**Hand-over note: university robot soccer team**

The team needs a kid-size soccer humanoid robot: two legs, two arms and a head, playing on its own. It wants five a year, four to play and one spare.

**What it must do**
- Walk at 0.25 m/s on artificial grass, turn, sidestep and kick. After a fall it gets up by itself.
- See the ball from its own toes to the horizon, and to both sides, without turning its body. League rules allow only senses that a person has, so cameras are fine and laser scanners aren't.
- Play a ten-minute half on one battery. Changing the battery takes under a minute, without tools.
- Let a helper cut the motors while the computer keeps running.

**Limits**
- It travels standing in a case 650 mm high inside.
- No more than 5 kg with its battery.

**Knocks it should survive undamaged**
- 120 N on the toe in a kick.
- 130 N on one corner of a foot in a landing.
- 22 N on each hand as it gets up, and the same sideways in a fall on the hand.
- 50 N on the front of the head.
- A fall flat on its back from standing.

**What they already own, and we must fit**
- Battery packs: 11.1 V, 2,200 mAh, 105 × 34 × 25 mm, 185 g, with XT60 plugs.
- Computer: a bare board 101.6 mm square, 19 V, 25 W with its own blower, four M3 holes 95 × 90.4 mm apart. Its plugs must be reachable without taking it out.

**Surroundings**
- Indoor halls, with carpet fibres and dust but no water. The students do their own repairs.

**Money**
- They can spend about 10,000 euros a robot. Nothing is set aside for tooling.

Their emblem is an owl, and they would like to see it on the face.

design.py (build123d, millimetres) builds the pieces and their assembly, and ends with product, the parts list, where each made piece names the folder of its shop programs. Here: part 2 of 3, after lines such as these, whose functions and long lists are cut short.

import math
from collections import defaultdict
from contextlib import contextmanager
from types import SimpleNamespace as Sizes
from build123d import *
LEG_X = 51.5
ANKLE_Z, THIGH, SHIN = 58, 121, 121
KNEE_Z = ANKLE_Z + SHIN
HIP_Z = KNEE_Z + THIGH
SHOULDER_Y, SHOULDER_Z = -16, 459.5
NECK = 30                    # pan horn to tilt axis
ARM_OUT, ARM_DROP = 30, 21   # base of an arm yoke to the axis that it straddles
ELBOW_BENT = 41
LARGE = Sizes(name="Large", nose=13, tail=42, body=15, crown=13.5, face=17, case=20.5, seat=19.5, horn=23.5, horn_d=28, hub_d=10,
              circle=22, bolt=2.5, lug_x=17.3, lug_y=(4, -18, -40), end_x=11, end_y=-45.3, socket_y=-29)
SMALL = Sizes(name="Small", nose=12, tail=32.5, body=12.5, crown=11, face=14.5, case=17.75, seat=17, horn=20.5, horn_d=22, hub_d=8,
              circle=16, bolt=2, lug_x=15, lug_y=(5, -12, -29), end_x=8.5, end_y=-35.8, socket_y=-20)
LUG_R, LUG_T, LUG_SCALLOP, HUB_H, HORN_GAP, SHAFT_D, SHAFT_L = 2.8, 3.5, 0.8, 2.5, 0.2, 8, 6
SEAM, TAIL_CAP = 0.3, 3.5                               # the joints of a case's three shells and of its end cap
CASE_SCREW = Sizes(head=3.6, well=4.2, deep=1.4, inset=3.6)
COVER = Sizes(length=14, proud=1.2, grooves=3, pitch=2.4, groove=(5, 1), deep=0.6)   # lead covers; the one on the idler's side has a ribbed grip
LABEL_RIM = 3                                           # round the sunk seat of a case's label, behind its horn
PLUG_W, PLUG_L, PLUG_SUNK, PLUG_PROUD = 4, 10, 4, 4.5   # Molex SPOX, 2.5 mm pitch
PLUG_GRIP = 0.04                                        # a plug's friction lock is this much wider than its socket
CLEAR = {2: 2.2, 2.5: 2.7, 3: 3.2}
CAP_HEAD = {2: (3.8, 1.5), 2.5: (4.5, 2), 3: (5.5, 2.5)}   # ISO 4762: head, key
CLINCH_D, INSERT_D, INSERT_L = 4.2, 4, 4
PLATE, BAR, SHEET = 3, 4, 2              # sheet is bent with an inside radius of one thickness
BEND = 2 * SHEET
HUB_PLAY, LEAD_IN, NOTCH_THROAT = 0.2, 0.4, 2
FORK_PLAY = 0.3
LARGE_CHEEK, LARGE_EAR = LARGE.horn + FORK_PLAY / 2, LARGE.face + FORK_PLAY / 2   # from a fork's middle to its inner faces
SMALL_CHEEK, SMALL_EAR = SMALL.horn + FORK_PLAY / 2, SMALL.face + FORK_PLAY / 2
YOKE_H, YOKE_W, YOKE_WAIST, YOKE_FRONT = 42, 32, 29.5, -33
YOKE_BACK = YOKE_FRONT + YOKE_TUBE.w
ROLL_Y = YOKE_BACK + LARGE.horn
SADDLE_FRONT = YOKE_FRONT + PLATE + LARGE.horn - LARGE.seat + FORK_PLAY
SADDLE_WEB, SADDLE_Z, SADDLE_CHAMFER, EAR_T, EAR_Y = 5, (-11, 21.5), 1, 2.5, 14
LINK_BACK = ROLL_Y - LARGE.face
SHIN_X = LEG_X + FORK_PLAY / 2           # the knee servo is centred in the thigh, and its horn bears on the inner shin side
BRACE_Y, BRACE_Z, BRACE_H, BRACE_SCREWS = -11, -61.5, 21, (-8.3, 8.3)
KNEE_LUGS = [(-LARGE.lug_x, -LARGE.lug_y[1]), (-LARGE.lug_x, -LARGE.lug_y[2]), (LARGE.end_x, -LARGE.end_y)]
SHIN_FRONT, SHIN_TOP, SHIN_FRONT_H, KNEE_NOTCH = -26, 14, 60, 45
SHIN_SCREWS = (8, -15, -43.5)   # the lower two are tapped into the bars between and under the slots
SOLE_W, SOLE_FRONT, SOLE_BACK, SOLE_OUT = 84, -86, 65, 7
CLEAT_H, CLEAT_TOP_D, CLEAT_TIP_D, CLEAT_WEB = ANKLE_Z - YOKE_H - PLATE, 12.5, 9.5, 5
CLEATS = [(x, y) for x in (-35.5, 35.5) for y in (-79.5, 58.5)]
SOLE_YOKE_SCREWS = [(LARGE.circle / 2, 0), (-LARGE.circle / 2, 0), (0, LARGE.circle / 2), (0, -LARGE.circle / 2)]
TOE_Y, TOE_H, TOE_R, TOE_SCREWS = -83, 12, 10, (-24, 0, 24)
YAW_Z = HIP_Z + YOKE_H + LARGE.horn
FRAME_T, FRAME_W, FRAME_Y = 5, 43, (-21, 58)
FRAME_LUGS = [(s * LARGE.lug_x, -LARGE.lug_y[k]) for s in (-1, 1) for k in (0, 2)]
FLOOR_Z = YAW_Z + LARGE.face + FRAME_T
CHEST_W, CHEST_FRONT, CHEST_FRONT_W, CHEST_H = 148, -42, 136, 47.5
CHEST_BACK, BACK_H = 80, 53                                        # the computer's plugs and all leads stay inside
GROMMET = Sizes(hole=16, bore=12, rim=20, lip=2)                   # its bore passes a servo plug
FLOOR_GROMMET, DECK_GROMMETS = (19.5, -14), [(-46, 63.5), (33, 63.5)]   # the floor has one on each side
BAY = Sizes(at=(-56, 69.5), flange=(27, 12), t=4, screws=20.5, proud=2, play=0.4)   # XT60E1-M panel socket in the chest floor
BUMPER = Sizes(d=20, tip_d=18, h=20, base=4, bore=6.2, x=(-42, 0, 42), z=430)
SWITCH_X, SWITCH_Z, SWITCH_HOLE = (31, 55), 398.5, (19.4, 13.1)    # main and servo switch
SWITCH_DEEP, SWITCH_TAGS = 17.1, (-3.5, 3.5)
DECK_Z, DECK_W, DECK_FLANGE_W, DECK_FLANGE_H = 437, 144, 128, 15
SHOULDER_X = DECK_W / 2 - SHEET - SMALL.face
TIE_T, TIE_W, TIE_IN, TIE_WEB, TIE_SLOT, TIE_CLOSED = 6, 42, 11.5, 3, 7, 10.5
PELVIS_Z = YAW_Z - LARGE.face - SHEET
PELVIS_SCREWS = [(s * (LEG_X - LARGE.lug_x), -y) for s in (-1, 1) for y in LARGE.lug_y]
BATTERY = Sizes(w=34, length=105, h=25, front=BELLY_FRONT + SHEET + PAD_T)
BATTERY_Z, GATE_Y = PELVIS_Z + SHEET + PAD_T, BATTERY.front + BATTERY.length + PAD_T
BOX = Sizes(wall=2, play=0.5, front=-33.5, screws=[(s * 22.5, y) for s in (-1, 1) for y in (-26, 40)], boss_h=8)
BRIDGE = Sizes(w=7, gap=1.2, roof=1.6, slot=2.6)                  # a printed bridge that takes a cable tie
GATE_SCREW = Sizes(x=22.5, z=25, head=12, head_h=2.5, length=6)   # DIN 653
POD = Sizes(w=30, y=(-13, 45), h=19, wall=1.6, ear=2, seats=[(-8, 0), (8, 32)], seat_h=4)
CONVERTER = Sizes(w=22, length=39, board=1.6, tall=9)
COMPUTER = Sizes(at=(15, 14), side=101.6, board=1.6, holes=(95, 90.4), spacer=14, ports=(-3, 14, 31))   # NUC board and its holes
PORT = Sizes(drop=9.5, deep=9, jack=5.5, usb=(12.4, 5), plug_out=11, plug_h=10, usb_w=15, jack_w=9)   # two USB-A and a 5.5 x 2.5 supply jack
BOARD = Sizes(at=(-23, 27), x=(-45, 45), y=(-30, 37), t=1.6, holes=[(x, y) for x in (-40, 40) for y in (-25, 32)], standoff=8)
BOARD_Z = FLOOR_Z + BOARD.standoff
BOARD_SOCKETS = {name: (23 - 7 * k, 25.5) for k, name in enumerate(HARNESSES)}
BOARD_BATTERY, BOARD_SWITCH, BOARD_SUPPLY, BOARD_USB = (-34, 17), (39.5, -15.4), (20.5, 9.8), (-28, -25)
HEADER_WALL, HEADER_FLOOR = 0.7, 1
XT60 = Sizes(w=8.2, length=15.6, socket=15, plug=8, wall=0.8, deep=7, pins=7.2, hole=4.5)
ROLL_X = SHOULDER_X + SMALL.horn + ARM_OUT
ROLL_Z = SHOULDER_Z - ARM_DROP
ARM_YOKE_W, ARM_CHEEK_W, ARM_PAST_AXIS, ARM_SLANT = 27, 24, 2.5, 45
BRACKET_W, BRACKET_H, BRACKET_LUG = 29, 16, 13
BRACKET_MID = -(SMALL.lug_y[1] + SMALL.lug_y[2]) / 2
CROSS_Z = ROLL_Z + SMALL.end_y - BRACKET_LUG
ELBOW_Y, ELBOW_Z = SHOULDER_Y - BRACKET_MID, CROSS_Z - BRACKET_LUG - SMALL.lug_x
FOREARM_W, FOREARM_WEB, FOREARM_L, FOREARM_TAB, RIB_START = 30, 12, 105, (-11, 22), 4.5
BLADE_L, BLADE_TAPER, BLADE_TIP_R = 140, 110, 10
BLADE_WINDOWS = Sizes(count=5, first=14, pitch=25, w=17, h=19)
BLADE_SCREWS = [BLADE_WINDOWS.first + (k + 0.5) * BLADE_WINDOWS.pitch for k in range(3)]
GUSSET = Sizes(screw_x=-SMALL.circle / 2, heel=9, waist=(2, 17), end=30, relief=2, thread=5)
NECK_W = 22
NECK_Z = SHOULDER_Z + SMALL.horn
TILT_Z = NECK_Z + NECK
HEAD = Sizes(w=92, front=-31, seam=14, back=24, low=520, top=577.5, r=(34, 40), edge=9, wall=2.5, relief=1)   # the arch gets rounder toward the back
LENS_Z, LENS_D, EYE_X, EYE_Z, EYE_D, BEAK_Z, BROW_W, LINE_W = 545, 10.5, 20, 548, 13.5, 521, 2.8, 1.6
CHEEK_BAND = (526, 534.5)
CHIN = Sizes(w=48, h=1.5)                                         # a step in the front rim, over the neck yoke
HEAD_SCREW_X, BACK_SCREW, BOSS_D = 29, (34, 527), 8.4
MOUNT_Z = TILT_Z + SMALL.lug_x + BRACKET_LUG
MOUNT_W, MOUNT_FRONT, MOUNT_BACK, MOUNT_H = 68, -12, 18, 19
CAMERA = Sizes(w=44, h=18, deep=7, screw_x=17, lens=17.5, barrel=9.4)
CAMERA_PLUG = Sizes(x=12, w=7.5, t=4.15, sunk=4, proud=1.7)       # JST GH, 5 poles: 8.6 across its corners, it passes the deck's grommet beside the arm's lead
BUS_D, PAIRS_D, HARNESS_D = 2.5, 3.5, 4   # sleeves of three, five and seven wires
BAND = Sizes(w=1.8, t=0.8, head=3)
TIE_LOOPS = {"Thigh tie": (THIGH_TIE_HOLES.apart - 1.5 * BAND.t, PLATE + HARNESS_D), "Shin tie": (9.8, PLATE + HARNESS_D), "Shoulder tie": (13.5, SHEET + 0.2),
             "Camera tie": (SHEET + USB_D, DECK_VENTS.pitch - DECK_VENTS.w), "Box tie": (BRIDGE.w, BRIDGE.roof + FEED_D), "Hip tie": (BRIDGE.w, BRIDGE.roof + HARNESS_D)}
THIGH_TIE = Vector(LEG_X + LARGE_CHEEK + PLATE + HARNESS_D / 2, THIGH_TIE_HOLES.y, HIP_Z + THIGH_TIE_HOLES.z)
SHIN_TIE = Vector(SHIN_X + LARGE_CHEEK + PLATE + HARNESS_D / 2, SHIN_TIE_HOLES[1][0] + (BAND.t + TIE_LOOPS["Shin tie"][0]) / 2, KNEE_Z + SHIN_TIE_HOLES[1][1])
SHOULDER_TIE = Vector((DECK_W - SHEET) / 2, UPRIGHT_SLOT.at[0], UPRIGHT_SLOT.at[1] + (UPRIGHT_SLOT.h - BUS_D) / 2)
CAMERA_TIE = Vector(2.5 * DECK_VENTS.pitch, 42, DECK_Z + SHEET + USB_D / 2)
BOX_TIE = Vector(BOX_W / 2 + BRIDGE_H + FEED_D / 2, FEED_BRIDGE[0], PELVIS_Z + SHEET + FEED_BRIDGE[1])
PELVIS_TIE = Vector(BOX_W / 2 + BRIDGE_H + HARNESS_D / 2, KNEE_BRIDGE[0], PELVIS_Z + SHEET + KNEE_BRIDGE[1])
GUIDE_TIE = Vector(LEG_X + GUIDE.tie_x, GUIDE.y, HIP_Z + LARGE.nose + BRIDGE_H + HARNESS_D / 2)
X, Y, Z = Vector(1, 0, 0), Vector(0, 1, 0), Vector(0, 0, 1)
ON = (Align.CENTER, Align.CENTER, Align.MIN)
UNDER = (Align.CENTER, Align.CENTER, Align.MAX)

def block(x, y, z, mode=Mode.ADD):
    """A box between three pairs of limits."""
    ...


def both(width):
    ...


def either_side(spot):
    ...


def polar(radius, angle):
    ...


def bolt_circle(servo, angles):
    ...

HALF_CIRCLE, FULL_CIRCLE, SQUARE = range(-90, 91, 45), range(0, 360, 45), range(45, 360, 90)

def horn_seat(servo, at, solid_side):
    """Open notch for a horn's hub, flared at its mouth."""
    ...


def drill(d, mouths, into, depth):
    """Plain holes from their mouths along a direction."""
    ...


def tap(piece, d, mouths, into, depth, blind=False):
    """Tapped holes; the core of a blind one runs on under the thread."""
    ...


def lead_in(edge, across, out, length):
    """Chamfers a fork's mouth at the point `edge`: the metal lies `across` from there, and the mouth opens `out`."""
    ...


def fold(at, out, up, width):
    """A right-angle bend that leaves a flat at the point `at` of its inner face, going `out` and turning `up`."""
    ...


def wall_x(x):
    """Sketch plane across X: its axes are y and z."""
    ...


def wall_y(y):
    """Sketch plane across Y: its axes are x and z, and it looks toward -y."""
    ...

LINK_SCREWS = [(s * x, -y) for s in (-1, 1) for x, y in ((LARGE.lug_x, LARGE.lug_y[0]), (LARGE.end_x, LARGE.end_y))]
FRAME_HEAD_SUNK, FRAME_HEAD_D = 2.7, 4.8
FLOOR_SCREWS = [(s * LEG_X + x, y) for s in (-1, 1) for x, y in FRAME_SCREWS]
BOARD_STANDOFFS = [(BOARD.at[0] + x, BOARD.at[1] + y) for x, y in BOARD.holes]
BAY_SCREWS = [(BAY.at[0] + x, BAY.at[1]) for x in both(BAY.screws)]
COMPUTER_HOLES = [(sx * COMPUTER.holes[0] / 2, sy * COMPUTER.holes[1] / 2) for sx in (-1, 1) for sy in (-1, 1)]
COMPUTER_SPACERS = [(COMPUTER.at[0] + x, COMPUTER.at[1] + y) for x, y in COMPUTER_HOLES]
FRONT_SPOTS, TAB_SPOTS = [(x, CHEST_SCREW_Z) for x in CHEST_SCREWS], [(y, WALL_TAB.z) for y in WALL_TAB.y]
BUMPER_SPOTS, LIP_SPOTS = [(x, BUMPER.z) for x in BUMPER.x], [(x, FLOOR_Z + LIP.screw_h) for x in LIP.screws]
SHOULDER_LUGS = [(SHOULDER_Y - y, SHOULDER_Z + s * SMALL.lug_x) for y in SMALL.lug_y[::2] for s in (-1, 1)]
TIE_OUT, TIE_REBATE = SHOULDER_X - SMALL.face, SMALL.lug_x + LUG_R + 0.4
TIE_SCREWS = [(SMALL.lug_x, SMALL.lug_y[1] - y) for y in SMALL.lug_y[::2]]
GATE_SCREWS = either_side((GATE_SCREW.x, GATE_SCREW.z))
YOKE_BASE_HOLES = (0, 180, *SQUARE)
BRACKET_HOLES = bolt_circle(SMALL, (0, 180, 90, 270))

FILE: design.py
def make_forearm_gusset():
    """Braces the forearm's web to the elbow yoke, so that the bent tab takes no side load; x is the forearm's, and y its z"""
    inner, (waist_x, waist) = FOREARM_WEB - SHEET, GUSSET.waist
    outline = [(FOREARM_TAB[0], -SHEET), (FOREARM_TAB[0], -GUSSET.heel), (waist_x, -waist), (waist_x, -GUSSET.end), (inner, -GUSSET.end),
               (inner, -SHEET - GUSSET.relief), (inner - GUSSET.relief, -SHEET)]
    with BuildPart() as gusset:
        with BuildSketch() as side:
            Polygon(*outline, align=None)
            fillet(side.vertices().sort_by_distance((waist_x, -waist, 0))[0], 5)
        extrude(amount=BAR)
        tap("Forearm gusset", 2, [(GUSSET.screw_x, -SHEET, BAR / 2)], -Y, GUSSET.thread, blind=True)
        tap("Forearm gusset", 2, [(inner, -BLADE_SCREWS[0], BAR / 2)], -X, GUSSET.thread, blind=True)
    return gusset.part


def make_forearm_blade():
    """The arm runs along -y from the elbow yoke."""
    with BuildPart() as blade:
        with BuildSketch():
            with Locations((0, BLADE_TIP_R - BLADE_L)):
                Circle(BLADE_TIP_R)
            tip = BLADE_TIP_R - BLADE_L
            Polygon((-FOREARM_W / 2, -0.5), (FOREARM_W / 2, -0.5), (FOREARM_W / 2, -BLADE_TAPER), Vector(0, tip) + Vector(*polar(BLADE_TIP_R, -14)),
                    Vector(0, tip) + Vector(*polar(BLADE_TIP_R, 194)), (-FOREARM_W / 2, -BLADE_TAPER), align=None)
            with Locations(*[(0, -BLADE_WINDOWS.first - k * BLADE_WINDOWS.pitch) for k in range(BLADE_WINDOWS.count)]):
                RectangleRounded(BLADE_WINDOWS.w, BLADE_WINDOWS.h, 3, mode=Mode.SUBTRACT)
        extrude(amount=PLATE)
        drill(CLEAR[2], [(0, -s, 0) for s in BLADE_SCREWS], Z, PLATE)
    return blade.part


def make_neck_yoke():
    with BuildPart() as yoke:
        block(both(2 * (SMALL_CHEEK - SHEET)), both(NECK_W), (0, SHEET))
        drill(SMALL.hub_d + HUB_PLAY, [(0, 0, 0)], Z, SHEET)
        drill(CLEAR[2], [(x, y, 0) for x, y in bolt_circle(SMALL, YOKE_BASE_HOLES)], Z, SHEET)
        for side in (-1, 1):
            fold((side * (SMALL_CHEEK - SHEET), 0, SHEET), X * side, Z, NECK_W)
            with BuildSketch(wall_x(side * SMALL_CHEEK)):
                with Locations((0, BEND)):
                    Rectangle(NECK_W, NECK + ARM_PAST_AXIS - BEND, align=(Align.CENTER, Align.MIN))
                add(horn_seat(SMALL, (0, NECK), -90), mode=Mode.SUBTRACT)
            extrude(amount=side * SHEET)
            lead_in((side * SMALL_CHEEK, 0, NECK + ARM_PAST_AXIS), X * side, Z, NECK_W)
    return yoke.part


# ================================================================ head
MOUNT_SCREWS = [(x, y + SHOULDER_Y + BRACKET_MID) for x, y in BRACKET_HOLES[2:]]


def make_camera_bracket():
    """Carries camera and shell; its underside is z = 0"""
    front, lens = MOUNT_FRONT + BEND, LENS_Z - MOUNT_Z
    with BuildPart() as bracket:
        with BuildSketch():
            Polygon((-MOUNT_W / 2, front), (MOUNT_W / 2, front), (MOUNT_W / 2, front + 6), (8, MOUNT_BACK), (-8, MOUNT_BACK), (-MOUNT_W / 2, front + 6), align=None)
        extrude(amount=SHEET)
        drill(CLEAR[2], [(x, y, 0) for x, y in MOUNT_SCREWS], Z, SHEET)
        fold((0, front, SHEET), -Y, Z, MOUNT_W)
        with BuildSketch(wall_y(MOUNT_FRONT)) as flange:
            with Locations((0, BEND)):
                Rectangle(MOUNT_W, MOUNT_H - BEND, align=(Align.CENTER, Align.MIN))
            fillet(flange.vertices().group_by(Axis.Y)[-1], 4)
        extrude(amount=-SHEET)
        drill(CLEAR[3], [(s * HEAD_SCREW_X, MOUNT_FRONT, lens) for s in (-1, 1)], Y, SHEET)
        drill(CLEAR[2], [(s * CAMERA.screw_x, MOUNT_FRONT, lens) for s in (-1, 1)], Y, SHEET)
    return bracket.part


def dome(inset, y0, y1, round_end=None):
    """The head's arched body between y0 and y1, `inset` under its skin; z = 0 is the lower rim."""
    with BuildPart() as body:
        for y in (y0, y1):
            with BuildSketch(wall_y(y)) as arch:
                Rectangle(HEAD.w - 2 * inset, HEAD.top - HEAD.low - inset, align=(Align.CENTER, Align.MIN))
                fillet(arch.vertices().group_by(Axis.Y)[-1], HEAD.r[0] + (HEAD.r[1] - HEAD.r[0]) * (y - HEAD.front) / (HEAD.back - HEAD.front) - inset)
        loft(ruled=True)
        if round_end is not None:
            fillet([e for e in body.faces().sort_by(Axis.Y)[round_end].edges() if e.center().Z > 1], HEAD.edge - inset)
    return body.part


def make_head_shell():
    """Domed front with lens hole and owl face."""
    lens, eye, beak = LENS_Z - HEAD.low, Vector(EYE_X, EYE_Z - HEAD.low), Vector(0, BEAK_Z - HEAD.low)
    slope, reach = math.degrees(math.atan2(eye.Y - beak.Y, eye.X)), (eye - beak).length
    with BuildPart() as relief:
        with BuildSketch(wall_y(HEAD.front + HEAD.edge)):
            with Locations(eye):
                Circle(EYE_D / 2 + LINE_W / 2)
                Circle(EYE_D / 2 - LINE_W / 2, mode=Mode.SUBTRACT)
                Rectangle(reach, BROW_W, rotation=slope, align=(Align.MIN, Align.CENTER))
            with Locations(beak):
                Rectangle(reach + 1, LINE_W, rotation=slope, align=(Align.MIN, Align.CENTER))
            mirror(about=Plane.YZ)
        extrude(amount=2 * HEAD.edge)
        add(dome(HEAD.relief, HEAD.front + HEAD.relief, HEAD.seam, 0), mode=Mode.SUBTRACT)
    with BuildPart() as shell:
        add(dome(0, HEAD.front, HEAD.seam, 0))
        add(dome(HEAD.wall, HEAD.front + HEAD.wall, HEAD.seam, 0), mode=Mode.SUBTRACT)
        add(relief.part, mode=Mode.SUBTRACT)
        drill(LENS_D, [(0, HEAD.front, lens)], Y, HEAD.wall)
        block(both(CHIN.w), (HEAD.front, HEAD.front + HEAD.wall), (0, CHIN.h), Mode.SUBTRACT)
        for side in (-1, 1):
            block((side * (HEAD.w / 2 - HEAD.relief), side * HEAD.w), (HEAD.front + HEAD.edge + 1, HEAD.seam), [z - HEAD.low for z in CHEEK_BAND], Mode.SUBTRACT)
        with BuildSketch(wall_y(MOUNT_FRONT)):
            with Locations((-HEAD_SCREW_X, lens), (HEAD_SCREW_X, lens)):
                Circle(BOSS_D / 2)
        extrude(amount=MOUNT_FRONT - HEAD.front - HEAD.wall + 1)
        drill(INSERT_D, [(s * HEAD_SCREW_X, MOUNT_FRONT, lens) for s in (-1, 1)], -Y, INSERT_L + 2)
        x, z = BACK_SCREW[0], BACK_SCREW[1] - HEAD.low
        for side in (-1, 1):
            block((side * (x - BOSS_D / 2), side * (HEAD.w / 2 - 2)), (HEAD.seam - 9, HEAD.seam), (z - BOSS_D / 2, z + BOSS_D / 2))
            drill(INSERT_D, [(side * x, HEAD.seam, z)], -Y, INSERT_L + 2)
    return shell.part


BACK_GRIP, LIP_L, LIP_PLAY, LIP_T = 4, 3, 0.5, 1.6


def make_head_back():
    """Rear cap, located in the shell by a lip"""
    x, z = BACK_SCREW[0], BACK_SCREW[1] - HEAD.low
    with BuildPart() as lip:
        add(dome(HEAD.wall + LIP_PLAY, HEAD.seam - LIP_L, HEAD.back - 2))
        add(dome(HEAD.wall + LIP_PLAY + LIP_T, HEAD.seam - LIP_L, HEAD.back - 2), mode=Mode.SUBTRACT)
        block(both(HEAD.w), (HEAD.seam - LIP_L, HEAD.back), (0, z + BOSS_D), Mode.SUBTRACT)
    with BuildPart() as cap:
        add(dome(0, HEAD.seam - LIP_L, HEAD.back, -1))
        add(dome(HEAD.wall + LIP_PLAY + LIP_T / 2, HEAD.seam - LIP_L, HEAD.back - HEAD.wall, -1), mode=Mode.SUBTRACT)
        split(bisect_by=wall_y(HEAD.seam), keep=Keep.BOTTOM)
        add(lip.part)
        block(both(2 * (SMALL.face + SHEET + 4)), (HEAD.seam, HEAD.back), (0, 10), Mode.SUBTRACT)
        with BuildSketch(wall_y(HEAD.back - 1)):
            with Locations((-x, z), (x, z)):
                Circle(BOSS_D / 2 + 0.5)
        extrude(amount=HEAD.back - 1 - HEAD.seam)
        drill(CLEAR[3], [(s * x, HEAD.seam, z) for s in (-1, 1)], Y, HEAD.edge)
        drill(6.2, [(s * x, HEAD.seam + BACK_GRIP, z) for s in (-1, 1)], Y, HEAD.edge)
    return cap.part


# ================================================================ bought parts
def lugs(servo):
    return [(s * x, y) for s in (-1, 1) for x, y in [*((servo.lug_x, y) for y in servo.lug_y), (servo.end_x, servo.end_y)]]


def make_servo(servo):
    """Case: the output is along +z, the tail toward -y, and z = 0 is its middle."""
    piece, mid, length = f"{servo.name} servo", (servo.nose - servo.tail) / 2, servo.nose + servo.tail
    rim, end, last = servo.lug_x, servo.end_y, servo.lug_y[-1]
    with BuildPart() as case:
        with BuildSketch():
            with Locations((0, mid)):
                RectangleRounded(2 * servo.body, length, 1.5)
        extrude(amount=servo.face, both=True)
        with BuildSketch():
            with Locations((0, mid)):
                RectangleRounded(2 * servo.crown, length, 3.2)
        extrude(amount=servo.case, both=True)
        chamfer(case.edges().group_by(Axis.Z)[0] + case.edges().group_by(Axis.Z)[-1], LEAD_IN)
        shell = servo.face - LUG_T
        for side in (-1, 1):
            with BuildSketch(Plane.XY.offset(side * shell)):
                with Locations((0, mid)):
                    Rectangle(2 * servo.body + 1, length + 1)
                    RectangleRounded(2 * (servo.body - SEAM), length - 2 * SEAM, 1.5, mode=Mode.SUBTRACT)
            extrude(amount=-side * SEAM, mode=Mode.SUBTRACT)
            block((side * servo.body, side * (servo.body - SEAM)), (TAIL_CAP - servo.tail, TAIL_CAP - servo.tail - SEAM), both(2 * shell), Mode.SUBTRACT)
            with BuildSketch(Plane.XY.offset(side * servo.face)):
                Polygon((-rim, servo.lug_y[0]), (rim, servo.lug_y[0]), (rim, last), (servo.end_x, end), (-servo.end_x, end), (-rim, last), align=None)
                offset(amount=LUG_R - LUG_SCALLOP)
                with Locations(*lugs(servo)):
                    Circle(LUG_R)
            extrude(amount=-side * LUG_T)
            tap(piece, 2.5, [(x, y, side * servo.face) for x, y in lugs(servo)], Z * -side, LUG_T)
            drill(servo.horn_d + 0.6, [(0, 0, side * servo.seat)], Z * side, 2)
            for cover in (-1, 1):   # the two lead covers on each flank, and the socket between them
                block((side * servo.body, side * (servo.body + COVER.proud)), [servo.socket_y + y for y in both(COVER.length)], (cover * (PLUG_W / 2 + 0.3), cover * (shell - 0.5)))
            with BuildSketch(wall_x(side * (servo.body + COVER.proud))):
                with Locations((servo.socket_y, -(PLUG_W / 2 + shell) / 2)):
                    with GridLocations(0, COVER.pitch, 1, COVER.grooves):
                        Rectangle(*COVER.groove)
            extrude(amount=-side * COVER.deep, mode=Mode.SUBTRACT)
            block((side * servo.body, side * (servo.body - PLUG_SUNK)), (servo.socket_y - PLUG_L / 2, servo.socket_y + PLUG_L / 2), both(PLUG_W), Mode.SUBTRACT)
        with BuildSketch(Plane.XY.offset(-servo.case)):
            with Locations(*[spot for y in (servo.lug_y[1], CASE_SCREW.inset - servo.tail) for spot in either_side((servo.crown - CASE_SCREW.inset, y))]):
                Circle(CASE_SCREW.well / 2)
                Circle(CASE_SCREW.head / 2, mode=Mode.SUBTRACT)
                RegularPolygon(CAP_HEAD[2][1] / 2, 6, major_radius=False)
        extrude(amount=CASE_SCREW.deep, mode=Mode.SUBTRACT)
        with BuildSketch(Plane.XY.offset(servo.case)):
            with Locations((0, LABEL_RIM - servo.tail)):
                RectangleRounded(2 * (servo.crown - LABEL_RIM), servo.tail - servo.horn_d / 2 - 2 * LABEL_RIM, 1, align=(Align.CENTER, Align.MIN))
        extrude(amount=-SEAM, mode=Mode.SUBTRACT)
        drill(SHAFT_D + 0.1, [(0, 0, servo.seat)], -Z, SHAFT_L + 0.1)
        tap(piece, 3, [(0, 0, -servo.seat)], Z, 7)
    return case.part


def make_horn(servo):
    """Output shaft with its horn, in the case's coordinates."""
    thick = servo.horn - servo.seat - HORN_GAP
    with BuildPart() as horn:
        with Locations((0, 0, servo.horn)):
            Cylinder(servo.horn_d / 2, thick, align=UNDER)
            Cylinder(SHAFT_D / 2, servo.horn - servo.seat + SHAFT_L, align=UNDER)
            Cylinder(servo.hub_d / 2, HUB_H, align=ON)
        chamfer(horn.edges().group_by(Axis.Z)[-1] + horn.edges().filter_by(GeomType.CIRCLE).group_by(SortBy.RADIUS)[-1].group_by(Axis.Z)[-1], LEAD_IN)
        head, key = CAP_HEAD[servo.bolt + 0.5]
        with BuildSketch(Plane.XY.offset(servo.horn + HUB_H)):   # the centre screw, flush in the hub
            Circle(head / 2 + SEAM)
            Circle(head / 2, mode=Mode.SUBTRACT)
            RegularPolygon(key / 2, 6, major_radius=False)
        extrude(amount=-CASE_SCREW.deep, mode=Mode.SUBTRACT)
        tap(f"{servo.name} horn", servo.bolt, [(x, y, servo.horn) for x, y in bolt_circle(servo, FULL_CIRCLE)], -Z, thick)
    return horn.part


def make_idler_disc(servo, piece):
    """The turning part of an idler set; z = 0 is the face that the set stands on."""
    top = servo.horn - servo.seat
    with BuildPart() as disc:
        with Locations((0, 0, top)):
            Cylinder(servo.horn_d / 2, top - HORN_GAP, align=UNDER)
        chamfer(disc.edges().group_by(Axis.Z)[-1], LEAD_IN)
        drill(servo.hub_d - 1, [(0, 0, 0)], Z, top)
        tap(piece, servo.bolt, [(x, y, top) for x, y in bolt_circle(servo, FULL_CIRCLE)], -Z, top - HORN_GAP)
    return disc.part


def idler_screw_seat(servo):
    return servo.horn - servo.seat + FORK_PLAY + HUB_H - 3


def make_idler_bearing(servo):
    """The fixed part of an idler set: ball bearing and cap; the disc has end float on it."""
    top = servo.horn - servo.seat + FORK_PLAY
    with BuildPart() as bearing:
        Cylinder((servo.hub_d - 1.05) / 2, top + 0.05, align=ON)
        with Locations((0, 0, top + 0.05)):
            Cylinder(servo.hub_d / 2, HUB_H - 0.05, align=ON)
        chamfer(bearing.edges().group_by(Axis.Z)[-1], LEAD_IN)
        drill(CLEAR[3], [(0, 0, 0)], Z, top + HUB_H)
        drill(5.7, [(0, 0, idler_screw_seat(servo))], Z, 3)
    return bearing.part


def make_servo_plug():
    """Keyed three-pole plug; z = 0 is the servo's flank. The bend of its three bare wires is drawn as part of it"""
    with BuildPart() as plug:
        block(both(PLUG_L + PLUG_GRIP), both(PLUG_W + PLUG_GRIP), (-PLUG_SUNK, PLUG_PROUD))
        chamfer(plug.edges().group_by(Axis.Z)[0], LEAD_IN)
    return plug.part


def make_header_socket(header):
    """Shrouded board socket; its length lies along y, and the board's top is z = 0."""
    with BuildPart() as socket:
        Box(header.w, header.length, header.h, align=ON)
        block(both(header.w - 2 * HEADER_WALL), both(header.length - 2 * HEADER_WALL), (HEADER_FLOOR, header.h), Mode.SUBTRACT)
    return socket.part


def make_header_plug(header):
    """Crimp housing, in its socket's coordinates."""
    with BuildPart() as plug:
        block(both(header.w - 2 * HEADER_WALL + PLUG_GRIP), both(header.length - 2 * HEADER_WALL + PLUG_GRIP), (HEADER_FLOOR, header.mated))
        chamfer(plug.edges().group_by(Axis.Z)[0], LEAD_IN)
        block(both(header.w - 2 * HEADER_WALL + PLUG_GRIP), both(header.length), (header.mated - 1, header.mated))
    return plug.part


def make_thumb_screw():
    """DIN 653 M3; its knurl isn't drawn"""
    with BuildPart() as screw:
        Cylinder(GATE_SCREW.head / 2, GATE_SCREW.head_h, align=ON)
        chamfer(screw.edges().filter_by(GeomType.CIRCLE), LEAD_IN)
        Cylinder(3 / 2, GATE_SCREW.length, align=UNDER)
    return screw.part


def make_cap_screw(d, length):
    """ISO 4762."""
    head, key = CAP_HEAD[d]
    with BuildPart() as screw:
        Cylinder(head / 2, d, align=ON)
        Cylinder(d / 2, length, align=UNDER)
        with BuildSketch(Plane.XY.offset(d)):
            RegularPolygon(key / 2, 6, major_radius=False)
        extrude(amount=-0.55 * d, mode=Mode.SUBTRACT)
    return screw.part


def make_domed_screw(d, length, head, high):
    """ISO 7380 button head, or a pan head."""
    with BuildPart() as screw:
        with BuildSketch(Plane.XZ):
            with BuildLine():
                Polyline((head / 2, 0.25), (head / 2, 0), (d / 2, 0), (d / 2, -length), (0, -length), (0, high), (head / 4.5, high))
                RadiusArc((head / 4.5, high), (head / 2, 0.25), head / 2)
            make_face()
        revolve(axis=Axis.Z)
        with BuildSketch(Plane.XY.offset(high)):
            RegularPolygon(d / 3, 6, major_radius=False)
        extrude(amount=-1, mode=Mode.SUBTRACT)
    return screw.part


def make_nut():
    """ISO 4032 M2."""
    with BuildPart() as nut:
        with BuildSketch():
            RegularPolygon(2, 6, major_radius=False)
            Circle(1, mode=Mode.SUBTRACT)
        extrude(amount=1.6)
    return nut.part


def make_clinch_nut():
    """Self-clinching nut M3; the sheet's face is z = 0."""
    with BuildPart() as nut:
        Cylinder(6.3 / 2, 1.5, align=ON)
        Cylinder(CLINCH_D / 2, 0.9, align=UNDER)
        drill(3, [(0, 0, 1.5)], -Z, 2.4)
    return nut.part


def make_sleeve(d, z0, z1):
    """Self-clinching standoff or heat-set insert, M3."""
    with BuildPart() as sleeve:
        with Locations((0, 0, z0)):
            Cylinder(d / 2, z1 - z0, align=ON)
        drill(3, [(0, 0, z0)], Z, z1 - z0)
    return sleeve.part


def make_spacer():
    """Hexagon spacer, 5.5 across flats and tapped M3 right through."""
    with BuildPart() as spacer:
        with BuildSketch():
            RegularPolygon(5.5 / 2, 6, major_radius=False)
        extrude(amount=COMPUTER.spacer)
        tap("Spacer", 3, [(0, 0, 0)], Z, COMPUTER.spacer)
    return spacer.part


def make_computer():
    """PC board with blower on top, memory and ports below; the board's top is z = 0."""
    half = COMPUTER.side / 2
    with BuildPart() as computer:
        block(both(COMPUTER.side), both(COMPUTER.side), (-COMPUTER.board, 0))
        drill(CLEAR[3], [(x, y, 0) for x, y in COMPUTER_HOLES], -Z, COMPUTER.board)
        block((-36, 22), (-34, 34), (0, 10))
        drill(36, [(-10, -8, 10)], -Z, 6)
        block((-32, 36), (-36, -6), (-6.5, -COMPUTER.board))
        block((2, 44), (2, 24), (-4.5, -COMPUTER.board))
        for x in COMPUTER.ports:
            block((x - 8, x + 8), (half - 16, half), (-16, -COMPUTER.board))
        drill(PORT.jack, [(COMPUTER.ports[2], half, -PORT.drop)], -Y, PORT.deep)
        with Locations(*[Plane((x, half, -PORT.drop), x_dir=X, z_dir=-Y) for x in COMPUTER.ports[:2]]):
            Box(*PORT.usb, PORT.deep, align=ON, mode=Mode.SUBTRACT)
    return computer.part


def make_usb_plug():
    """Angled USB-A plug; the port's face is z = 0."""
    with BuildPart() as plug:
        Box(*[side + PLUG_GRIP for side in PORT.usb], PORT.deep, align=UNDER)
        chamfer(plug.edges().group_by(Axis.Z)[0], LEAD_IN)
        Box(PORT.usb_w, PORT.plug_h, PORT.plug_out, align=ON)
    return plug.part


def make_supply_plug():
    """Angled barrel plug; the port's face is z = 0."""
    with BuildPart() as plug:
        Cylinder((PORT.jack + PLUG_GRIP) / 2, PORT.deep, align=UNDER)
        chamfer(plug.edges().group_by(Axis.Z)[0], LEAD_IN)
        Box(PORT.jack_w, PORT.plug_h, PORT.plug_out, align=ON)
    return plug.part


def make_grommet():
    """Open rubber grommet; z = 0 is the middle of the sheet."""
    with BuildPart() as ring:
        Cylinder(GROMMET.rim / 2, SHEET + 2 * GROMMET.lip)
        Cylinder(GROMMET.bore / 2, SHEET + 2 * GROMMET.lip, mode=Mode.SUBTRACT)
        fillet(ring.edges().filter_by(GeomType.CIRCLE), 1)
        with BuildSketch():
            Circle(GROMMET.rim)
            Circle(GROMMET.hole / 2, mode=Mode.SUBTRACT)
        extrude(amount=SHEET / 2, both=True, mode=Mode.SUBTRACT)
    return ring.part


def make_bumper():
    """Screw-on rubber buffer; a steel washer is moulded into its base, which stands on z = 0."""
    with BuildPart() as bumper:
        Cone(BUMPER.d / 2, BUMPER.tip_d / 2, BUMPER.h, align=ON)
        fillet(bumper.edges().group_by(Axis.Z)[-1], 1.5)
        drill(CLEAR[3], [(0, 0, 0)], Z, BUMPER.base)
        drill(BUMPER.bore, [(0, 0, BUMPER.base)], Z, BUMPER.h)
    return bumper.part


def make_cable_tie(length, width):
    """A miniature tie as it lies when drawn up, with its head at the +x end."""
    with BuildPart() as tie:
        with BuildSketch():
            RectangleRounded(length + 2 * BAND.t, width + 2 * BAND.t, BAND.t)
            Rectangle(length, width, mode=Mode.SUBTRACT)
        extrude(amount=BAND.w / 2, both=True)
        block((length / 2, length / 2 + BAND.head), both(BAND.head), both(BAND.head))
    return tie.part


def make_camera():
    """Stripped webcam, looking along +z from its mounting face; its lead's socket is in the top edge."""
    with BuildPart() as camera:
        block(both(CAMERA.w), both(CAMERA.h), (0, CAMERA.deep))
        block(both(14), both(14), (CAMERA.deep, CAMERA.deep + 5))
        Cylinder(CAMERA.barrel / 2, CAMERA.lens, align=ON)
        drill(6, [(0, 0, CAMERA.lens)], -Z, 0.8)
        tap("Camera", 2, [(s * CAMERA.screw_x, 0, 0) for s in (-1, 1)], Z, 5)
        with Locations((CAMERA_PLUG.x, CAMERA.h / 2, CAMERA.deep / 2)):
            Box(CAMERA_PLUG.w, 2 * CAMERA_PLUG.sunk, CAMERA_PLUG.t, mode=Mode.SUBTRACT)
    return camera.part


def make_camera_plug():
    """Keyed and latched crimp housing; z = 0 is the camera's top edge."""
    with BuildPart() as plug:
        block(both(CAMERA_PLUG.w + PLUG_GRIP), both(CAMERA_PLUG.t + PLUG_GRIP), (-CAMERA_PLUG.sunk, CAMERA_PLUG.proud))
        chamfer(plug.edges().group_by(Axis.Z)[0], LEAD_IN)
    return plug.part


def make_battery():
    """Three pouch cells in a sleeve; the balance lead, used only on the charger, is left off"""
    with BuildPart() as battery:
        with BuildSketch(wall_y(0)):
            RectangleRounded(BATTERY.w, BATTERY.h, 2, align=(Align.CENTER, Align.MIN))
        extrude(amount=-BATTERY.length)
    return battery.part


def make_battery_socket():
    """XT60, opening along +z."""
    with BuildPart() as socket:
        with BuildSketch() as outline:
            Rectangle(XT60.w, XT60.length)
            chamfer(outline.vertices().group_by(Axis.Y)[-1], 2.5)
        extrude(amount=XT60.socket)
        block(both(XT60.w - 2 * XT60.wall), (XT60.wall - XT60.length / 2, XT60.length / 2 - 3), (XT60.socket - XT60.deep, XT60.socket), Mode.SUBTRACT)
    return socket.part


BAY_FLANGE_Z = XT60.socket - BAY.proud - SHEET


def make_bay_socket():
    """Panel XT60 with two nuts in its flange, opening along +z."""
    with BuildPart() as socket:
        add(make_battery_socket())
        with BuildSketch(Plane.XY.offset(BAY_FLANGE_Z)):
            RectangleRounded(*BAY.flange[::-1], 3)
            Rectangle(XT60.w - XT60.wall, XT60.length - XT60.wall, mode=Mode.SUBTRACT)
        extrude(amount=-BAY.t)
        tap("Bay socket", 2.5, [(0, y, BAY_FLANGE_Z) for y in both(BAY.screws)], -Z, BAY.t)
    return socket.part


def make_battery_plug():
    """XT60 plug, in the socket's coordinates."""
    with BuildPart() as plug:
        block(both(XT60.w), both(XT60.length), (XT60.socket, XT60.socket + XT60.plug))
        block(both(XT60.w - 2 * XT60.wall + PLUG_GRIP), (XT60.wall - (XT60.length + PLUG_GRIP) / 2, (XT60.length + PLUG_GRIP) / 2 - 3), (XT60.socket - XT60.deep, XT60.socket))
    return plug.part


def make_converter():
    """Step-up module; the underside of its board is z = 0."""
    mid = sum(POD.y) / 2
    with BuildPart() as converter:
        block(both(CONVERTER.w), (mid - CONVERTER.length / 2 + 0.5, mid + CONVERTER.length / 2 - 0.5), (0, CONVERTER.board))
        block(both(12), (mid - 6, mid + 6), (CONVERTER.board, CONVERTER.tall))
        with Locations((5, mid - 12, 0), (-5, mid + 12, 0)):
            Cylinder(4, CONVERTER.tall, align=ON)
        drill(2.4, [(x, y, 0) for x, y in POD.seats], Z, CONVERTER.board)
    return converter.part


def make_switch():
    """Rocker switch; the panel's face is z = 0."""
    with BuildPart() as switch:
        block(both(21), both(15), (0, 2))
        block(both(19), both(12.7), (-11, 0))
        for x in SWITCH_TAGS:
            block((x - 0.4, x + 0.4), both(4.8), (-SWITCH_DEEP, -11))
        with BuildSketch(Plane.XZ):
            Polygon((-8.3, 2), (8.3, 2), (8.3, 5), (0, 3), (-8.3, 3), align=None)
        extrude(amount=5, both=True)
    return switch.part


# ================================================================ where each copy goes, on which body, and in what order
PLACES, BODIES, JOINS, JOINTS, DRIVES = defaultdict(list), defaultdict(list, trunk=[]), [], [], []
ORDER = []
open_lists = [ORDER]


def frame(origin, out=Z, toward=None):
    """A place whose z points `out` and whose x points `toward`."""
    return Plane(tuple(origin), x_dir=toward, z_dir=out).location


def way_of(place, local=Z):
    return (place * Pos(local)).position - place.position


def point(place, x=0, y=0, z=0):
    return (place * Pos(x, y, z)).position


def copy_of(piece, place, body):
    PLACES[piece].append(place)
    BODIES[body].append(f"{piece}-{len(PLACES[piece])}")
    return BODIES[body][-1]


def step(names, way=None, travel=20):
    open_lists[-1].append({"put": names} if way is None else {"put": names, "from": [round(v, 4) for v in way], "travel": travel})


def put(piece, place, body, way=None, travel=20):
    name = copy_of(piece, place, body)
    step([name], way, travel)
    return name


@contextmanager
def aside(name, way, travel):
    """What is put inside this block is built aside, and then comes in as one."""
    open_lists.append([])
    yield
    steps = open_lists.pop()
    open_lists[-1].append({"group": name, "steps": steps})
    step(["@" + name], way, travel)


def screws(kind, mouths, way, body):
    """Screws whose heads bear at the mouths; they come from `way`."""
    step([copy_of(kind, frame(m, way), body) for m in mouths], way, float(kind.rpartition("x")[2]) + 1)


def bolts(kind, mouths, way, body, grip):
    """M2 screws through sheet, with nuts."""
    screws(kind, mouths, way, body)
    step([copy_of("Nut", frame(Vector(m) - way * grip, -way), body) for m in mouths], -way, 5)


def clinch(piece, sheet, spots, way, facing=None):
    """Self-clinching nuts or standoffs, pressed in from `way`."""
    names = [copy_of(piece, frame(spot, way if facing is None else facing), "trunk") for spot in spots]
    step(names, way, 10)
    JOINS.extend([name, sheet, "press"] for name in names)


def inserts(piece, mouths, way, body):
    """Brass inserts; they are knurled, and pressed in hot"""
    names = [copy_of("Insert", frame(m, way), body) for m in mouths]
    step(names, way, 6)
    JOINS.extend([name, piece, "press"] for name in names)


def grommet(sheet, centre, way):
    JOINS.append([put("Grommet", frame(centre, way), "trunk", way, 8), sheet, "snap"])


def tie_round(piece, place, body, *held):
    name = copy_of(piece, place, body)
    open_lists[-1].append({"put": [name], "in_place": "tied"})
    JOINS.extend([name, other, "tie"] for other in held)


def horn_screws(servo, centre, out, toward, body, grip, angles=HALF_CIRCLE):
    face = frame(Vector(centre) + out * grip, out, toward)
    screws("Screw M2.5x6" if servo is LARGE else "Screw M2x5", [point(face, x, y) for x, y in bolt_circle(servo, angles)], out, body)


def lug_screws(mouths, way, body):
    screws("Screw M2.5x6", mouths, way, body)


def fit_idler(servo, seat, fixed, moving, disc=None):
    out = way_of(seat)
    step([copy_of(f"{servo.name} idler bearing", seat, fixed), copy_of(disc or f"{servo.name} idler disc", seat * Pos(0, 0, FORK_PLAY), moving)], out, 10)
    screws("Screw M3x8", [point(seat, z=idler_screw_seat(servo))], out, fixed)


def shim(servo, lug_middle, idler_side, way, body):
    """Slides between two lugs and the ear on the idler's side; `lug_middle` lies in the fork's middle plane."""
    put(f"{servo.name} shim", frame(lug_middle + idler_side * (servo.face - FORK_PLAY / 2), idler_side, way), body, way, 35)


SOCKETS = {}   # (joint, flank) -> the plug's body and place


def fit_servo(servo, joint, centre, horn, tail, fixed, moving, flanks, idler=False, clock=0):
    """A servo with its horn, its idler and a plug in each of the named flanks; with an idler, `centre` is the middle of its fork."""
    centre = Vector(centre) + horn * (FORK_PLAY / 2 if idler else 0)
    seat = frame(centre, horn, horn.cross(tail))
    case, output = copy_of(f"{servo.name} servo", seat, fixed), copy_of(f"{servo.name} horn", seat * Rot(0, 0, clock), moving)
    step([case, output])
    if idler:
        fit_idler(servo, seat * Rot(0, 0, clock) * Rot(180, 0, 0) * Pos(0, 0, servo.seat), fixed, moving)
    for name, out in flanks.items():
        SOCKETS[joint, name] = fixed, frame(centre - tail * servo.socket_y + out * servo.body, out, tail)
        JOINS.append([put("Servo plug", SOCKETS[joint, name][1], fixed, out, 6), case, "press"])   # this and every other plug holds by the friction of its lock or contacts, and pulls out by hand
    stall, speed = (5.5, 348) if servo is LARGE else (2.3, 300)   # at the pack's 11.1 V; the servos' maker allows a fifth of stall for good
    DRIVES.append({"joint": joint, "by": [case, output], "rated": round(stall / 5, 2), "peak": stall, "speed": speed, "brake": False})


def hinge(name, on, moves, at, axis, low, high, after=None):
    """A servo axis; it has no stops, and its range is the controller's limit"""
    JOINTS.append({"name": name, "type": "hinge", "on": on, "moves": moves, "at": list(at), "axis": list(axis), "range": [low, high]} | ({"after": after} if after else {}))

def fit_block(name, side, centre, tail, yoke_body, link_body, roll_plug):
    """Hip or ankle: roll servo behind the yoke, pitch servo inside it with its horn inward."""
    body, place, out = name, frame(centre, tail, X * tail.Z), X * side
    saddle_lugs = [centre - Y * LARGE.lug_x - tail * y for y in LARGE.lug_y[:2]]
    link_lugs = [centre + Y * LARGE.lug_x - tail * y for y in LARGE.lug_y[1:]]
    with aside(f"{name} roll servo", Y, 25):
        fit_servo(LARGE, f"{name} roll", centre + Y * ROLL_Y, -Y, tail, body, yoke_body, roll_plug)
        put("Block link", place, body, -Y, 12)
        lug_screws([point(place, x, LINK_BACK - PLATE, z) for x, z in LINK_SCREWS], -Y, body)
    horn_screws(LARGE, centre + Y * YOKE_BACK, -Y, -tail, yoke_body, PLATE)
    with aside(f"{name} pitch servo", tail, 65):
        fit_servo(LARGE, f"{name} pitch", centre, -out, tail, body, link_body, {"rear": Y}, idler=True)
        put("Idler saddle", place, body, -Y, 12)
        shim(LARGE, (saddle_lugs[0] + saddle_lugs[1]) / 2, out, -tail, body)
        for way in (-out, out):
            lug_screws([lug + way * (LARGE_EAR + EAR_T) for lug in saddle_lugs], way, body)
        fit_idler(LARGE, frame(centre + Y * SADDLE_FRONT, -Y, X), body, yoke_body, "Roll idler disc")
    shim(LARGE, (link_lugs[0] + link_lugs[1]) / 2, out, tail, body)
    for way in (-out, out):
        lug_screws([lug + way * (LARGE_EAR + EAR_T) for lug in link_lugs], way, body)
    horn_screws(LARGE, centre + Y * (YOKE_FRONT + PLATE), -Y, -tail, yoke_body, PLATE)


def side_plate(centre, s, inner, thick):
    """The place of a plate that stands beside a servo, `inner` from its middle."""
    return frame(centre + X * (inner if s > 0 else -inner - thick), X, Y)


def fit_leg(hand, side):
    hip, knee, ankle = (Vector(side * x, 0, z) for x, z in ((LEG_X, HIP_Z), (SHIN_X, KNEE_Z), (SHIN_X, ANKLE_Z)))
    thigh_end = hip - Z * THIGH
    yoke, thigh, shin, foot = (f"{hand} {b}" for b in ("hip yoke", "thigh", "shin", "foot"))
    outside = LARGE_CHEEK + PLATE
    apart = {f"{'left' if side < 0 else 'right'} hip roll": 15}   # a foot turns or swings fully inward once the other has stepped aside
    crouch = {f"{hand} hip pitch": 65, f"{hand} ankle pitch": 65}   # past 90 degrees the knee bends only in a crouch, where the two roll servos pass each other
    hinge(f"{hand} hip yaw", "trunk", yoke, hip, Z * side, -45, 45, apart)
    hinge(f"{hand} hip roll", yoke, f"{hand} hip", hip, Y * -side, -15, 45, apart)
    hinge(f"{hand} hip pitch", f"{hand} hip", thigh, hip, -X, -30, 100)
    hinge(f"{hand} knee", thigh, shin, knee, X, 0, 130, crouch)
    hinge(f"{hand} ankle pitch", shin, f"{hand} ankle", ankle, -X, -70, 70)
    hinge(f"{hand} ankle roll", f"{hand} ankle", foot, ankle, Y * -side, -35, 35)

    put("Leg yoke", frame(hip, -Z, -X), yoke, -Z)
    horn_screws(LARGE, hip + Z * YOKE_H, -Z, X, yoke, PLATE, FULL_CIRCLE)
    fit_block(f"{hand} hip", side, hip, -Z, yoke, thigh, {"inner": X * -side})
    guide = copy_of("Lead guide", Pos(hip), f"{hand} hip")
    open_lists[-1].append({"put": [guide], "path": [[0, 0, LARGE.nose], [side * 50, 0, 0]]})   # in through the yoke's side, and down over the lugs
    for s in (-1, 1):
        lug_screws([hip + Vector(s * (LARGE_EAR + EAR_T), LARGE.lug_x, LARGE.lug_y[0])], X * s, f"{hand} hip")
    tie_round("Hip tie", frame((side * GUIDE_TIE.X, GUIDE_TIE.Y, GUIDE_TIE.Z - BRIDGE.roof / 2), X, -Y), f"{hand} hip", guide)

    with aside(thigh, -Z, 60):
        fit_servo(LARGE, f"{hand} knee", knee, X * -side, Z, thigh, shin, {"front": -Y}, idler=True)
        for s in (-1, 1):
            put("Knee spacer", side_plate(thigh_end, s, LARGE.face, LARGE_CHEEK - LARGE.face), thigh, X * s, 10)
            plate = put("Thigh side", side_plate(hip, s, LARGE_CHEEK, PLATE), thigh, X * s, 10)
            if s == side:
                tie_round("Thigh tie", frame((side * (THIGH_TIE.X - PLATE / 2), THIGH_TIE.Y, THIGH_TIE.Z), Z, Y), thigh, plate)
            screws("Screw M2.5x14", [thigh_end + Vector(s * outside, y, z) for y, z in KNEE_LUGS], X * s, thigh)
        put("Thigh brace", frame(hip + Vector(0, BRACE_Y + BAR / 2, BRACE_Z), -Y, X), thigh, -Y)
        for s in (-1, 1):
            screws("Screw M2x8", [hip + Vector(s * outside, BRACE_Y, BRACE_Z + z) for z in BRACE_SCREWS], X * s, thigh)
    for s in (-1, 1):
        horn_screws(LARGE, hip + X * s * LARGE_CHEEK, X * s, -Z, thigh, PLATE)

    for s in (-1, 1):
        plate = put("Shin side", side_plate(knee, s, LARGE_CHEEK, PLATE), shin, X * s, 10)
        if s == side:
            tie_round("Shin tie", frame((side * (SHIN_TIE.X - PLATE / 2), SHIN_TIE.Y, SHIN_TIE.Z), Z, Y), shin, plate)
        horn_screws(LARGE, knee + X * s * LARGE_CHEEK, X * s, Vector(0, *polar(1, -90 - KNEE_NOTCH)), shin, PLATE)
    put("Shin front", frame(knee + Y * SHIN_FRONT, Y, -X), shin, -Y)
    for s in (-1, 1):
        screws("Screw M2x8", [knee + Vector(s * outside, SHIN_FRONT + BAR / 2, z) for z in SHIN_SCREWS], X * s, shin)

    sole = Vector(side * (SHIN_X + SOLE_OUT), 0, CLEAT_H)
    with aside(foot, -Z, 70):
        put("Sole", Pos(sole), foot)
        put("Toe bar", frame(sole + Vector(0, TOE_Y + BAR / 2, PLATE), -Y, X), foot, Z)
        screws("Screw M2x8", [sole + Vector(x, TOE_Y) for x in TOE_SCREWS], -Z, foot)
        step([copy_of("Cleat", Pos(sole + Vector(x, y, -CLEAT_H)), foot) for x, y in CLEATS], -Z)
        screws("Screw M3x8", [sole + Vector(x, y, -CLEAT_WEB) for x, y in CLEATS], -Z, foot)
        put("Leg yoke", Pos(ankle), foot, Z)
        lug_screws([ankle + Vector(x, y, PLATE - YOKE_H) for x, y in SOLE_YOKE_SCREWS], Z, foot)
        fit_block(f"{hand} ankle", side, ankle, Z, foot, shin, {"outer": X * side})
    for s in (-1, 1):
        horn_screws(LARGE, ankle + X * s * LARGE_CHEEK, X * s, Z, shin, PLATE)


def bracket_screws(place, idler_side, body):
    shim(SMALL, point(place, z=BRACKET_LUG), idler_side, way_of(place, Y), body)
    for s in (-1, 1):
        lug_screws([point(place, s * (SMALL_EAR + SHEET), y, BRACKET_LUG) for y in (-SMALL.end_x, SMALL.end_x)], way_of(place, X * s), body)


BLADE_TIPS = {}


def fit_arm(hand, side):
    out = X * side
    shoulder, upper, forearm = (f"{hand} {b}" for b in ("shoulder", "upper arm", "forearm"))
    horn = Vector(side * (SHOULDER_X + SMALL.horn), SHOULDER_Y, SHOULDER_Z)
    roll, cross, elbow = (Vector(side * ROLL_X, y, z) for y, z in ((SHOULDER_Y, ROLL_Z), (SHOULDER_Y, CROSS_Z), (ELBOW_Y, ELBOW_Z)))
    hinge(f"{hand} shoulder pitch", "trunk", shoulder, horn, -X, -150, 150)
    hinge(f"{hand} shoulder roll", shoulder, upper, roll, Y * -side, 0, 100)
    hinge(f"{hand} elbow", upper, forearm, elbow, -X, -ELBOW_BENT, 140 - ELBOW_BENT)

    put("Arm yoke", frame(horn, out, Y * side), shoulder, out)
    horn_screws(SMALL, horn, out, Z, shoulder, SHEET, SQUARE)
    with aside(upper, (out - Z).normalized(), 40):
        high, low = frame(cross, Z, Y), frame(cross, -Z, X)
        put("Arm bracket", high, upper)
        put("Arm bracket", low, upper, -Z)
        bolts("Screw M2x6", [point(high, x, y, SHEET) for x, y in BRACKET_HOLES], Z, upper, 2 * SHEET)
        with aside(f"{hand} shoulder roll servo", Z, 15):
            fit_servo(SMALL, f"{hand} shoulder roll", roll, -Y, -Z, upper, shoulder, {"outer": out, "inner": -out}, idler=True)
        bracket_screws(high, Y, upper)
        with aside(f"{hand} elbow servo", -Z, 20):
            fit_servo(SMALL, f"{hand} elbow", elbow, out, Y, upper, forearm, {"top": Z}, idler=True, clock=-side * ELBOW_BENT)
        bracket_screws(low, -out, upper)
    for s in (-1, 1):
        horn_screws(SMALL, roll + Y * s * SMALL_CHEEK, Y * s, (Z - out).normalized(), shoulder, SHEET)

    down, rear = Vector(0, *polar(1, -90 - ELBOW_BENT)), Vector(0, *polar(1, -ELBOW_BENT))
    base = elbow + down * ARM_OUT + rear * ARM_DROP
    slant = (down + rear).normalized()
    with aside(forearm, slant, 40):
        yoke = frame(base, -down, X)
        put("Arm yoke", yoke, forearm)
        channel = frame(base, -down, out)
        put("Forearm", channel, forearm, down)
        bolts("Screw M2x6", [point(yoke, x, y, SHEET) for x, y in bolt_circle(SMALL, SQUARE)], -down, forearm, 2 * SHEET)
        put("Forearm gusset", channel * wall_y(BAR / 2).location, forearm, -out)
        screws("Screw M2x8", [point(channel, GUSSET.screw_x, 0, SHEET)], -down, forearm)
        blade = put("Forearm blade", channel * wall_x(FOREARM_WEB).location, forearm, out)
        in_gusset, *with_nuts = [point(channel, FOREARM_WEB + PLATE, 0, -s) for s in BLADE_SCREWS]
        screws("Screw M2x8", [in_gusset], out, forearm)
        bolts("Screw M2x8", with_nuts, out, forearm, PLATE + SHEET)
        BLADE_TIPS[blade] = point(channel, FOREARM_WEB + PLATE / 2, 0, -BLADE_L)
    for s in (-1, 1):
        horn_screws(SMALL, elbow + X * s * SMALL_CHEEK, X * s, slant, forearm, SHEET)


CAMERA_SOCKET = Vector(CAMERA_PLUG.x, MOUNT_FRONT - CAMERA.deep / 2, LENS_Z + CAMERA.h / 2)


def fit_head():
    pan, tilt = Vector(0, SHOULDER_Y, NECK_Z), Vector(0, SHOULDER_Y, TILT_Z)
    hinge("neck pan", "trunk", "neck", pan, Z, -120, 120)
    hinge("head tilt", "neck", "head", tilt, X, -30, 75)
    put("Neck yoke", Pos(pan), "neck", Z)
    horn_screws(SMALL, pan, Z, X, "neck", SHEET, SQUARE)
    with aside("head", Z, 35):
        bracket = frame((0, SHOULDER_Y + BRACKET_MID, MOUNT_Z), -Z, X)
        put("Arm bracket", bracket, "head")
        put("Camera bracket", Pos(0, 0, MOUNT_Z), "head", Z)
        bolts("Screw M2x6", [(x, y, MOUNT_Z + SHEET) for x, y in MOUNT_SCREWS], Z, "head", 2 * SHEET)
        with aside("tilt servo", -Z, 20):
            fit_servo(SMALL, "head tilt", tilt, X, Y, "head", "neck", {"under": -Z}, idler=True)
        bracket_screws(bracket, -X, "head")
        camera = put("Camera", frame((0, MOUNT_FRONT, LENS_Z), -Y, X), "head", -Y)
        screws("Screw M2x5", [(s * CAMERA.screw_x, MOUNT_FRONT + SHEET, LENS_Z) for s in (-1, 1)], Y, "head")
    for s in (-1, 1):
        horn_screws(SMALL, tilt + X * s * SMALL_CHEEK, X * s, -Z, "neck", SHEET)
    JOINS.append([put("Camera plug", Pos(CAMERA_SOCKET), "head", Z, 6), camera, "press"])
    front = [(s * HEAD_SCREW_X, MOUNT_FRONT, LENS_Z) for s in (-1, 1)]
    back = [(s * BACK_SCREW[0], HEAD.seam, BACK_SCREW[1]) for s in (-1, 1)]
    with aside("head shell", -Y, 60):
        shell = put("Head shell", Pos(0, 0, HEAD.low), "head")
        inserts(shell, front + back, Y, "head")
    screws("Button screw M3x6", [Vector(p) + Y * SHEET for p in front], Y, "head")
    put("Head back", Pos(0, 0, HEAD.low), "head", Y)
    screws("Screw M3x8", [Vector(p) + Y * BACK_GRIP for p in back], Y, "head")


HANDS = (("right", -1), ("left", 1))
COMPUTER_Z = DECK_Z - COMPUTER.spacer
PORTS = [Vector(COMPUTER.at[0] + x, COMPUTER.at[1] + COMPUTER.side / 2, COMPUTER_Z - PORT.drop) for x in COMPUTER.ports]
BAY_SOCKET = frame((*BAY.at, FLOOR_Z + SHEET + BAY_FLANGE_Z), -Z, Y)
CONVERTER_Z = PELVIS_Z - POD.h + POD.wall + POD.seat_h


def on_board(spot):
    return Vector(BOARD.at[0] + spot[0], BOARD.at[1] + spot[1], BOARD_Z + BOARD.t)


BOARD_PLUGS = [("Harness", spot, X) for spot in BOARD_SOCKETS.values()] + [("Control", BOARD_SWITCH, X), ("Feed", BOARD_SUPPLY, X), ("Link", BOARD_USB, Y)]


def fit_trunk():
    chest = put("Chest", Pos(0, 0, FLOOR_Z), "trunk")
    clinch("Clinch nut", chest, [(x, CHEST_BACK - SHEET, z) for x, z in LIP_SPOTS], -Y)
    clinch("Clinch nut", chest, [(x, y, FLOOR_Z + SHEET) for x, y in FLOOR_SCREWS], Z)
    clinch("Standoff", chest, [(x, y, FLOOR_Z) for x, y in BOARD_STANDOFFS], -Z, facing=Z)
    for x, y in either_side(FLOOR_GROMMET):
        grommet(chest, (x, y, FLOOR_Z + SHEET / 2), Z)
    bay_socket = put("Bay socket", BAY_SOCKET, "trunk", Z, 10)
    screws("Screw M2.5x6", [(x, y, FLOOR_Z) for x, y in BAY_SCREWS], -Z, "trunk")
    for hand, side in HANDS:
        yaw = Vector(side * LEG_X, 0, YAW_Z)
        with aside(f"{hand} yaw servo", -Z, 20):
            fit_servo(LARGE, f"{hand} hip yaw", yaw, -Z, Y, "trunk", f"{hand} hip yoke", {"inner": X * -side})
            put("Yaw frame", Pos(yaw + Z * LARGE.face), "trunk", Z)
            lug_screws([yaw + Vector(x, y, LARGE.face + FRAME_T - FRAME_HEAD_SUNK) for x, y in FRAME_LUGS], Z, "trunk")
    screws("Screw M3x10", [(x, y, FLOOR_Z - FRAME_T) for x, y in FLOOR_SCREWS], -Z, "trunk")   # from below, so that a leg comes off with the chest shut
    box_z, pack_mid = PELVIS_Z + SHEET, BATTERY_Z + BATTERY.h / 2
    with aside("pelvis", -Z, 45):
        pelvis = put("Pelvis", Pos(0, 0, PELVIS_Z), "trunk")
        JOINS.append([put("Battery pad", Pos(0, BATTERY.front + BATTERY.length / 2, box_z), "trunk", Z), pelvis, "glue"])
        JOINS.append([put("End pad", frame((0, BATTERY.front, pack_mid), -Y, X), "trunk", Y), pelvis, "glue"])
        with aside("battery box", Z, 40):
            box = put("Battery box", Pos(0, 0, box_z), "trunk")
            inserts(box, [(x, y, box_z) for x, y in BOX.screws], -Z, "trunk")
            inserts(box, [(x, GATE_Y, box_z + z) for x, z in GATE_SCREWS], Y, "trunk")
            for side in (-1, 1):
                tie_round("Box tie", frame((side * (BOX_TIE.X - BRIDGE.roof / 2), BOX_TIE.Y, BOX_TIE.Z), Y, Z), "trunk", box)
                tie_round("Hip tie", frame((side * (PELVIS_TIE.X - BRIDGE.roof / 2), PELVIS_TIE.Y, PELVIS_TIE.Z), Z, Y), "trunk", box)
        with aside("converter pod", -Z, 20):
            put("Converter pod", Pos(0, 0, PELVIS_Z), "trunk")
            put("Converter", Pos(0, 0, CONVERTER_Z), "trunk", Z)
            screws("Tapping screw 2.2x6.5", [(x, y, CONVERTER_Z + CONVERTER.board) for x, y in POD.seats], Z, "trunk")
        screws("Button screw M3x8", [(x, y, PELVIS_Z - POD.ear) for x, y in BOX.screws], -Z, "trunk")
    lug_screws([(x, y, PELVIS_Z) for x, y in PELVIS_SCREWS], -Z, "trunk")
    plugs = [("Battery", BOARD_BATTERY, X), *BOARD_PLUGS]
    with aside("controller board", Z, 50):
        board = put("Controller board", Pos(*BOARD.at, BOARD_Z), "trunk")
        sockets = [put(f"{kind} socket", frame(on_board(spot), Z, across), "trunk", Z) for kind, spot, across in plugs]
        JOINS.extend([socket, board, "solder"] for socket in sockets)
    screws("Button screw M3x6", [(x, y, BOARD_Z + BOARD.t) for x, y in BOARD_STANDOFFS], Z, "trunk")
    # Every lead is plugged into the board while the chest is open above. None is fast to the deck as that comes down:
    # those of arms, neck and camera are threaded up through its grommets, small plug first, and the computer's three are plugged in afterwards, from behind.
    for (kind, spot, across), socket in zip(plugs, sockets):
        JOINS.append([put(f"{kind} plug", frame(on_board(spot), Z, across), "trunk", Z, 10), socket, "press"])

    with aside("deck", Z, 45):
        deck = put("Deck", Pos(0, 0, DECK_Z), "trunk")
        for y, way, nuts in ((CHEST_FRONT + 2 * SHEET, Y, FRONT_SPOTS), (CHEST_BACK - SHEET, -Y, BUMPER_SPOTS)):
            clinch("Clinch nut", deck, [(x, y, z) for x, z in nuts], way)
        for side in (-1, 1):
            clinch("Clinch nut", deck, [(side * (DECK_W / 2 - SHEET), y, z) for y, z in TAB_SPOTS], X * -side)
        step([copy_of("Spacer", Pos(x, y, COMPUTER_Z), "trunk") for x, y in COMPUTER_SPACERS], -Z)
        screws("Button screw M3x6", [(x, y, DECK_Z + SHEET) for x, y in COMPUTER_SPACERS], Z, "trunk")
        ties = []
        for hand, side in HANDS:
            with aside(f"{hand} shoulder servo", X * -side, 15):
                fit_servo(SMALL, f"{hand} shoulder pitch", (side * SHOULDER_X, SHOULDER_Y, SHOULDER_Z), X * side, Y, "trunk", f"{hand} shoulder", {"top": Z})
                for up in (-1, 1):
                    ties.append(frame((0, SHOULDER_Y - SMALL.lug_y[1], SHOULDER_Z + up * SMALL.lug_x), Z * up, X * side))
                    put("Cross tie", ties[-1], "trunk", X * -side, 8)
                    lug_screws([point(ties[-1], TIE_OUT - TIE_WEB)], X * -side, "trunk")
            lug_screws([(side * DECK_W / 2, y, z) for y, z in SHOULDER_LUGS], X * side, "trunk")
        with aside("pan servo", Y, 55):
            fit_servo(SMALL, "neck pan", (0, SHOULDER_Y, SHOULDER_Z), Z, Y, "trunk", "neck", {"right": -X, "left": X})
        for tie in ties:   # low heads, which the neck yoke swings over
            screws("Button screw M2.5x6", [point(tie, x, y, TIE_T / 2) for x, y in TIE_SCREWS], way_of(tie), "trunk")
        for x, y in DECK_GROMMETS:
            grommet(deck, (x, y, DECK_Z + SHEET / 2), Z)
        tie_round("Camera tie", frame(CAMERA_TIE - Z * SHEET / 2, Y, -Z), "trunk", deck)
        for hand, side in HANDS:
            tie_round("Shoulder tie", frame((side * SHOULDER_TIE.X, SHOULDER_TIE.Y, SHOULDER_TIE.Z + (TIE_LOOPS["Shoulder tie"][0] - BUS_D) / 2), Y, -Z), "trunk", deck)
        computer = put("Computer", Pos(*COMPUTER.at, COMPUTER_Z), "trunk", -Z)
        screws("Button screw M3x6", [(x, y, COMPUTER_Z - COMPUTER.board) for x, y in COMPUTER_SPACERS], -Z, "trunk")
    screws("Button screw M3x6", [(x, CHEST_FRONT, z) for x, z in FRONT_SPOTS], -Y, "trunk")
    for side in (-1, 1):
        screws("Button screw M3x6", [(side * CHEST_W / 2, y, z) for y, z in TAB_SPOTS], X * side, "trunk")
    for piece, port in zip(("USB plug", "USB plug", "Supply plug"), PORTS):
        JOINS.append([put(piece, frame(port, Y, X), "trunk", Y), computer, "press"])
    outside = CHEST_BACK + SHEET
    with aside("chest back", Y, 25):
        back = put("Chest back", frame((0, outside, FLOOR_Z), -Y, X), "trunk")
        for x in SWITCH_X:
            JOINS.append([put("Switch", frame((x, outside, SWITCH_Z), Y, X), "trunk", Y), back, "snap"])   # by the switch's own clips, which aren't drawn
    screws("Button screw M3x6", [(x, outside, z) for x, z in LIP_SPOTS], Y, "trunk")
    step([copy_of("Bumper", frame((x, outside, z), Y), "trunk") for x, z in BUMPER_SPOTS], Y, 10)
    screws("Screw M3x10", [(x, outside + BUMPER.base, z) for x, z in BUMPER_SPOTS], Y, "trunk")
    put("Battery", Pos(0, BATTERY.front, BATTERY_Z), "trunk", Y, 115)
    with aside("battery gate", Y, 20):
        gate = put("Battery gate", frame((0, GATE_Y + SHEET, box_z), -Y, X), "trunk")
        JOINS.append([put("End pad", frame((0, GATE_Y, pack_mid), -Y, X), "trunk", -Y), gate, "glue"])
    screws(f"Thumb screw M3x{GATE_SCREW.length}", [(x, GATE_Y + SHEET, box_z + z) for x, z in GATE_SCREWS], Y, "trunk")
    JOINS.append([put("Battery plug", BAY_SOCKET, "trunk", -Z, 10), bay_socket, "press"])


fit_trunk()
for hand, side in HANDS:
    fit_leg(hand, side)
for hand, side in HANDS:
    fit_arm(hand, side)
fit_head()
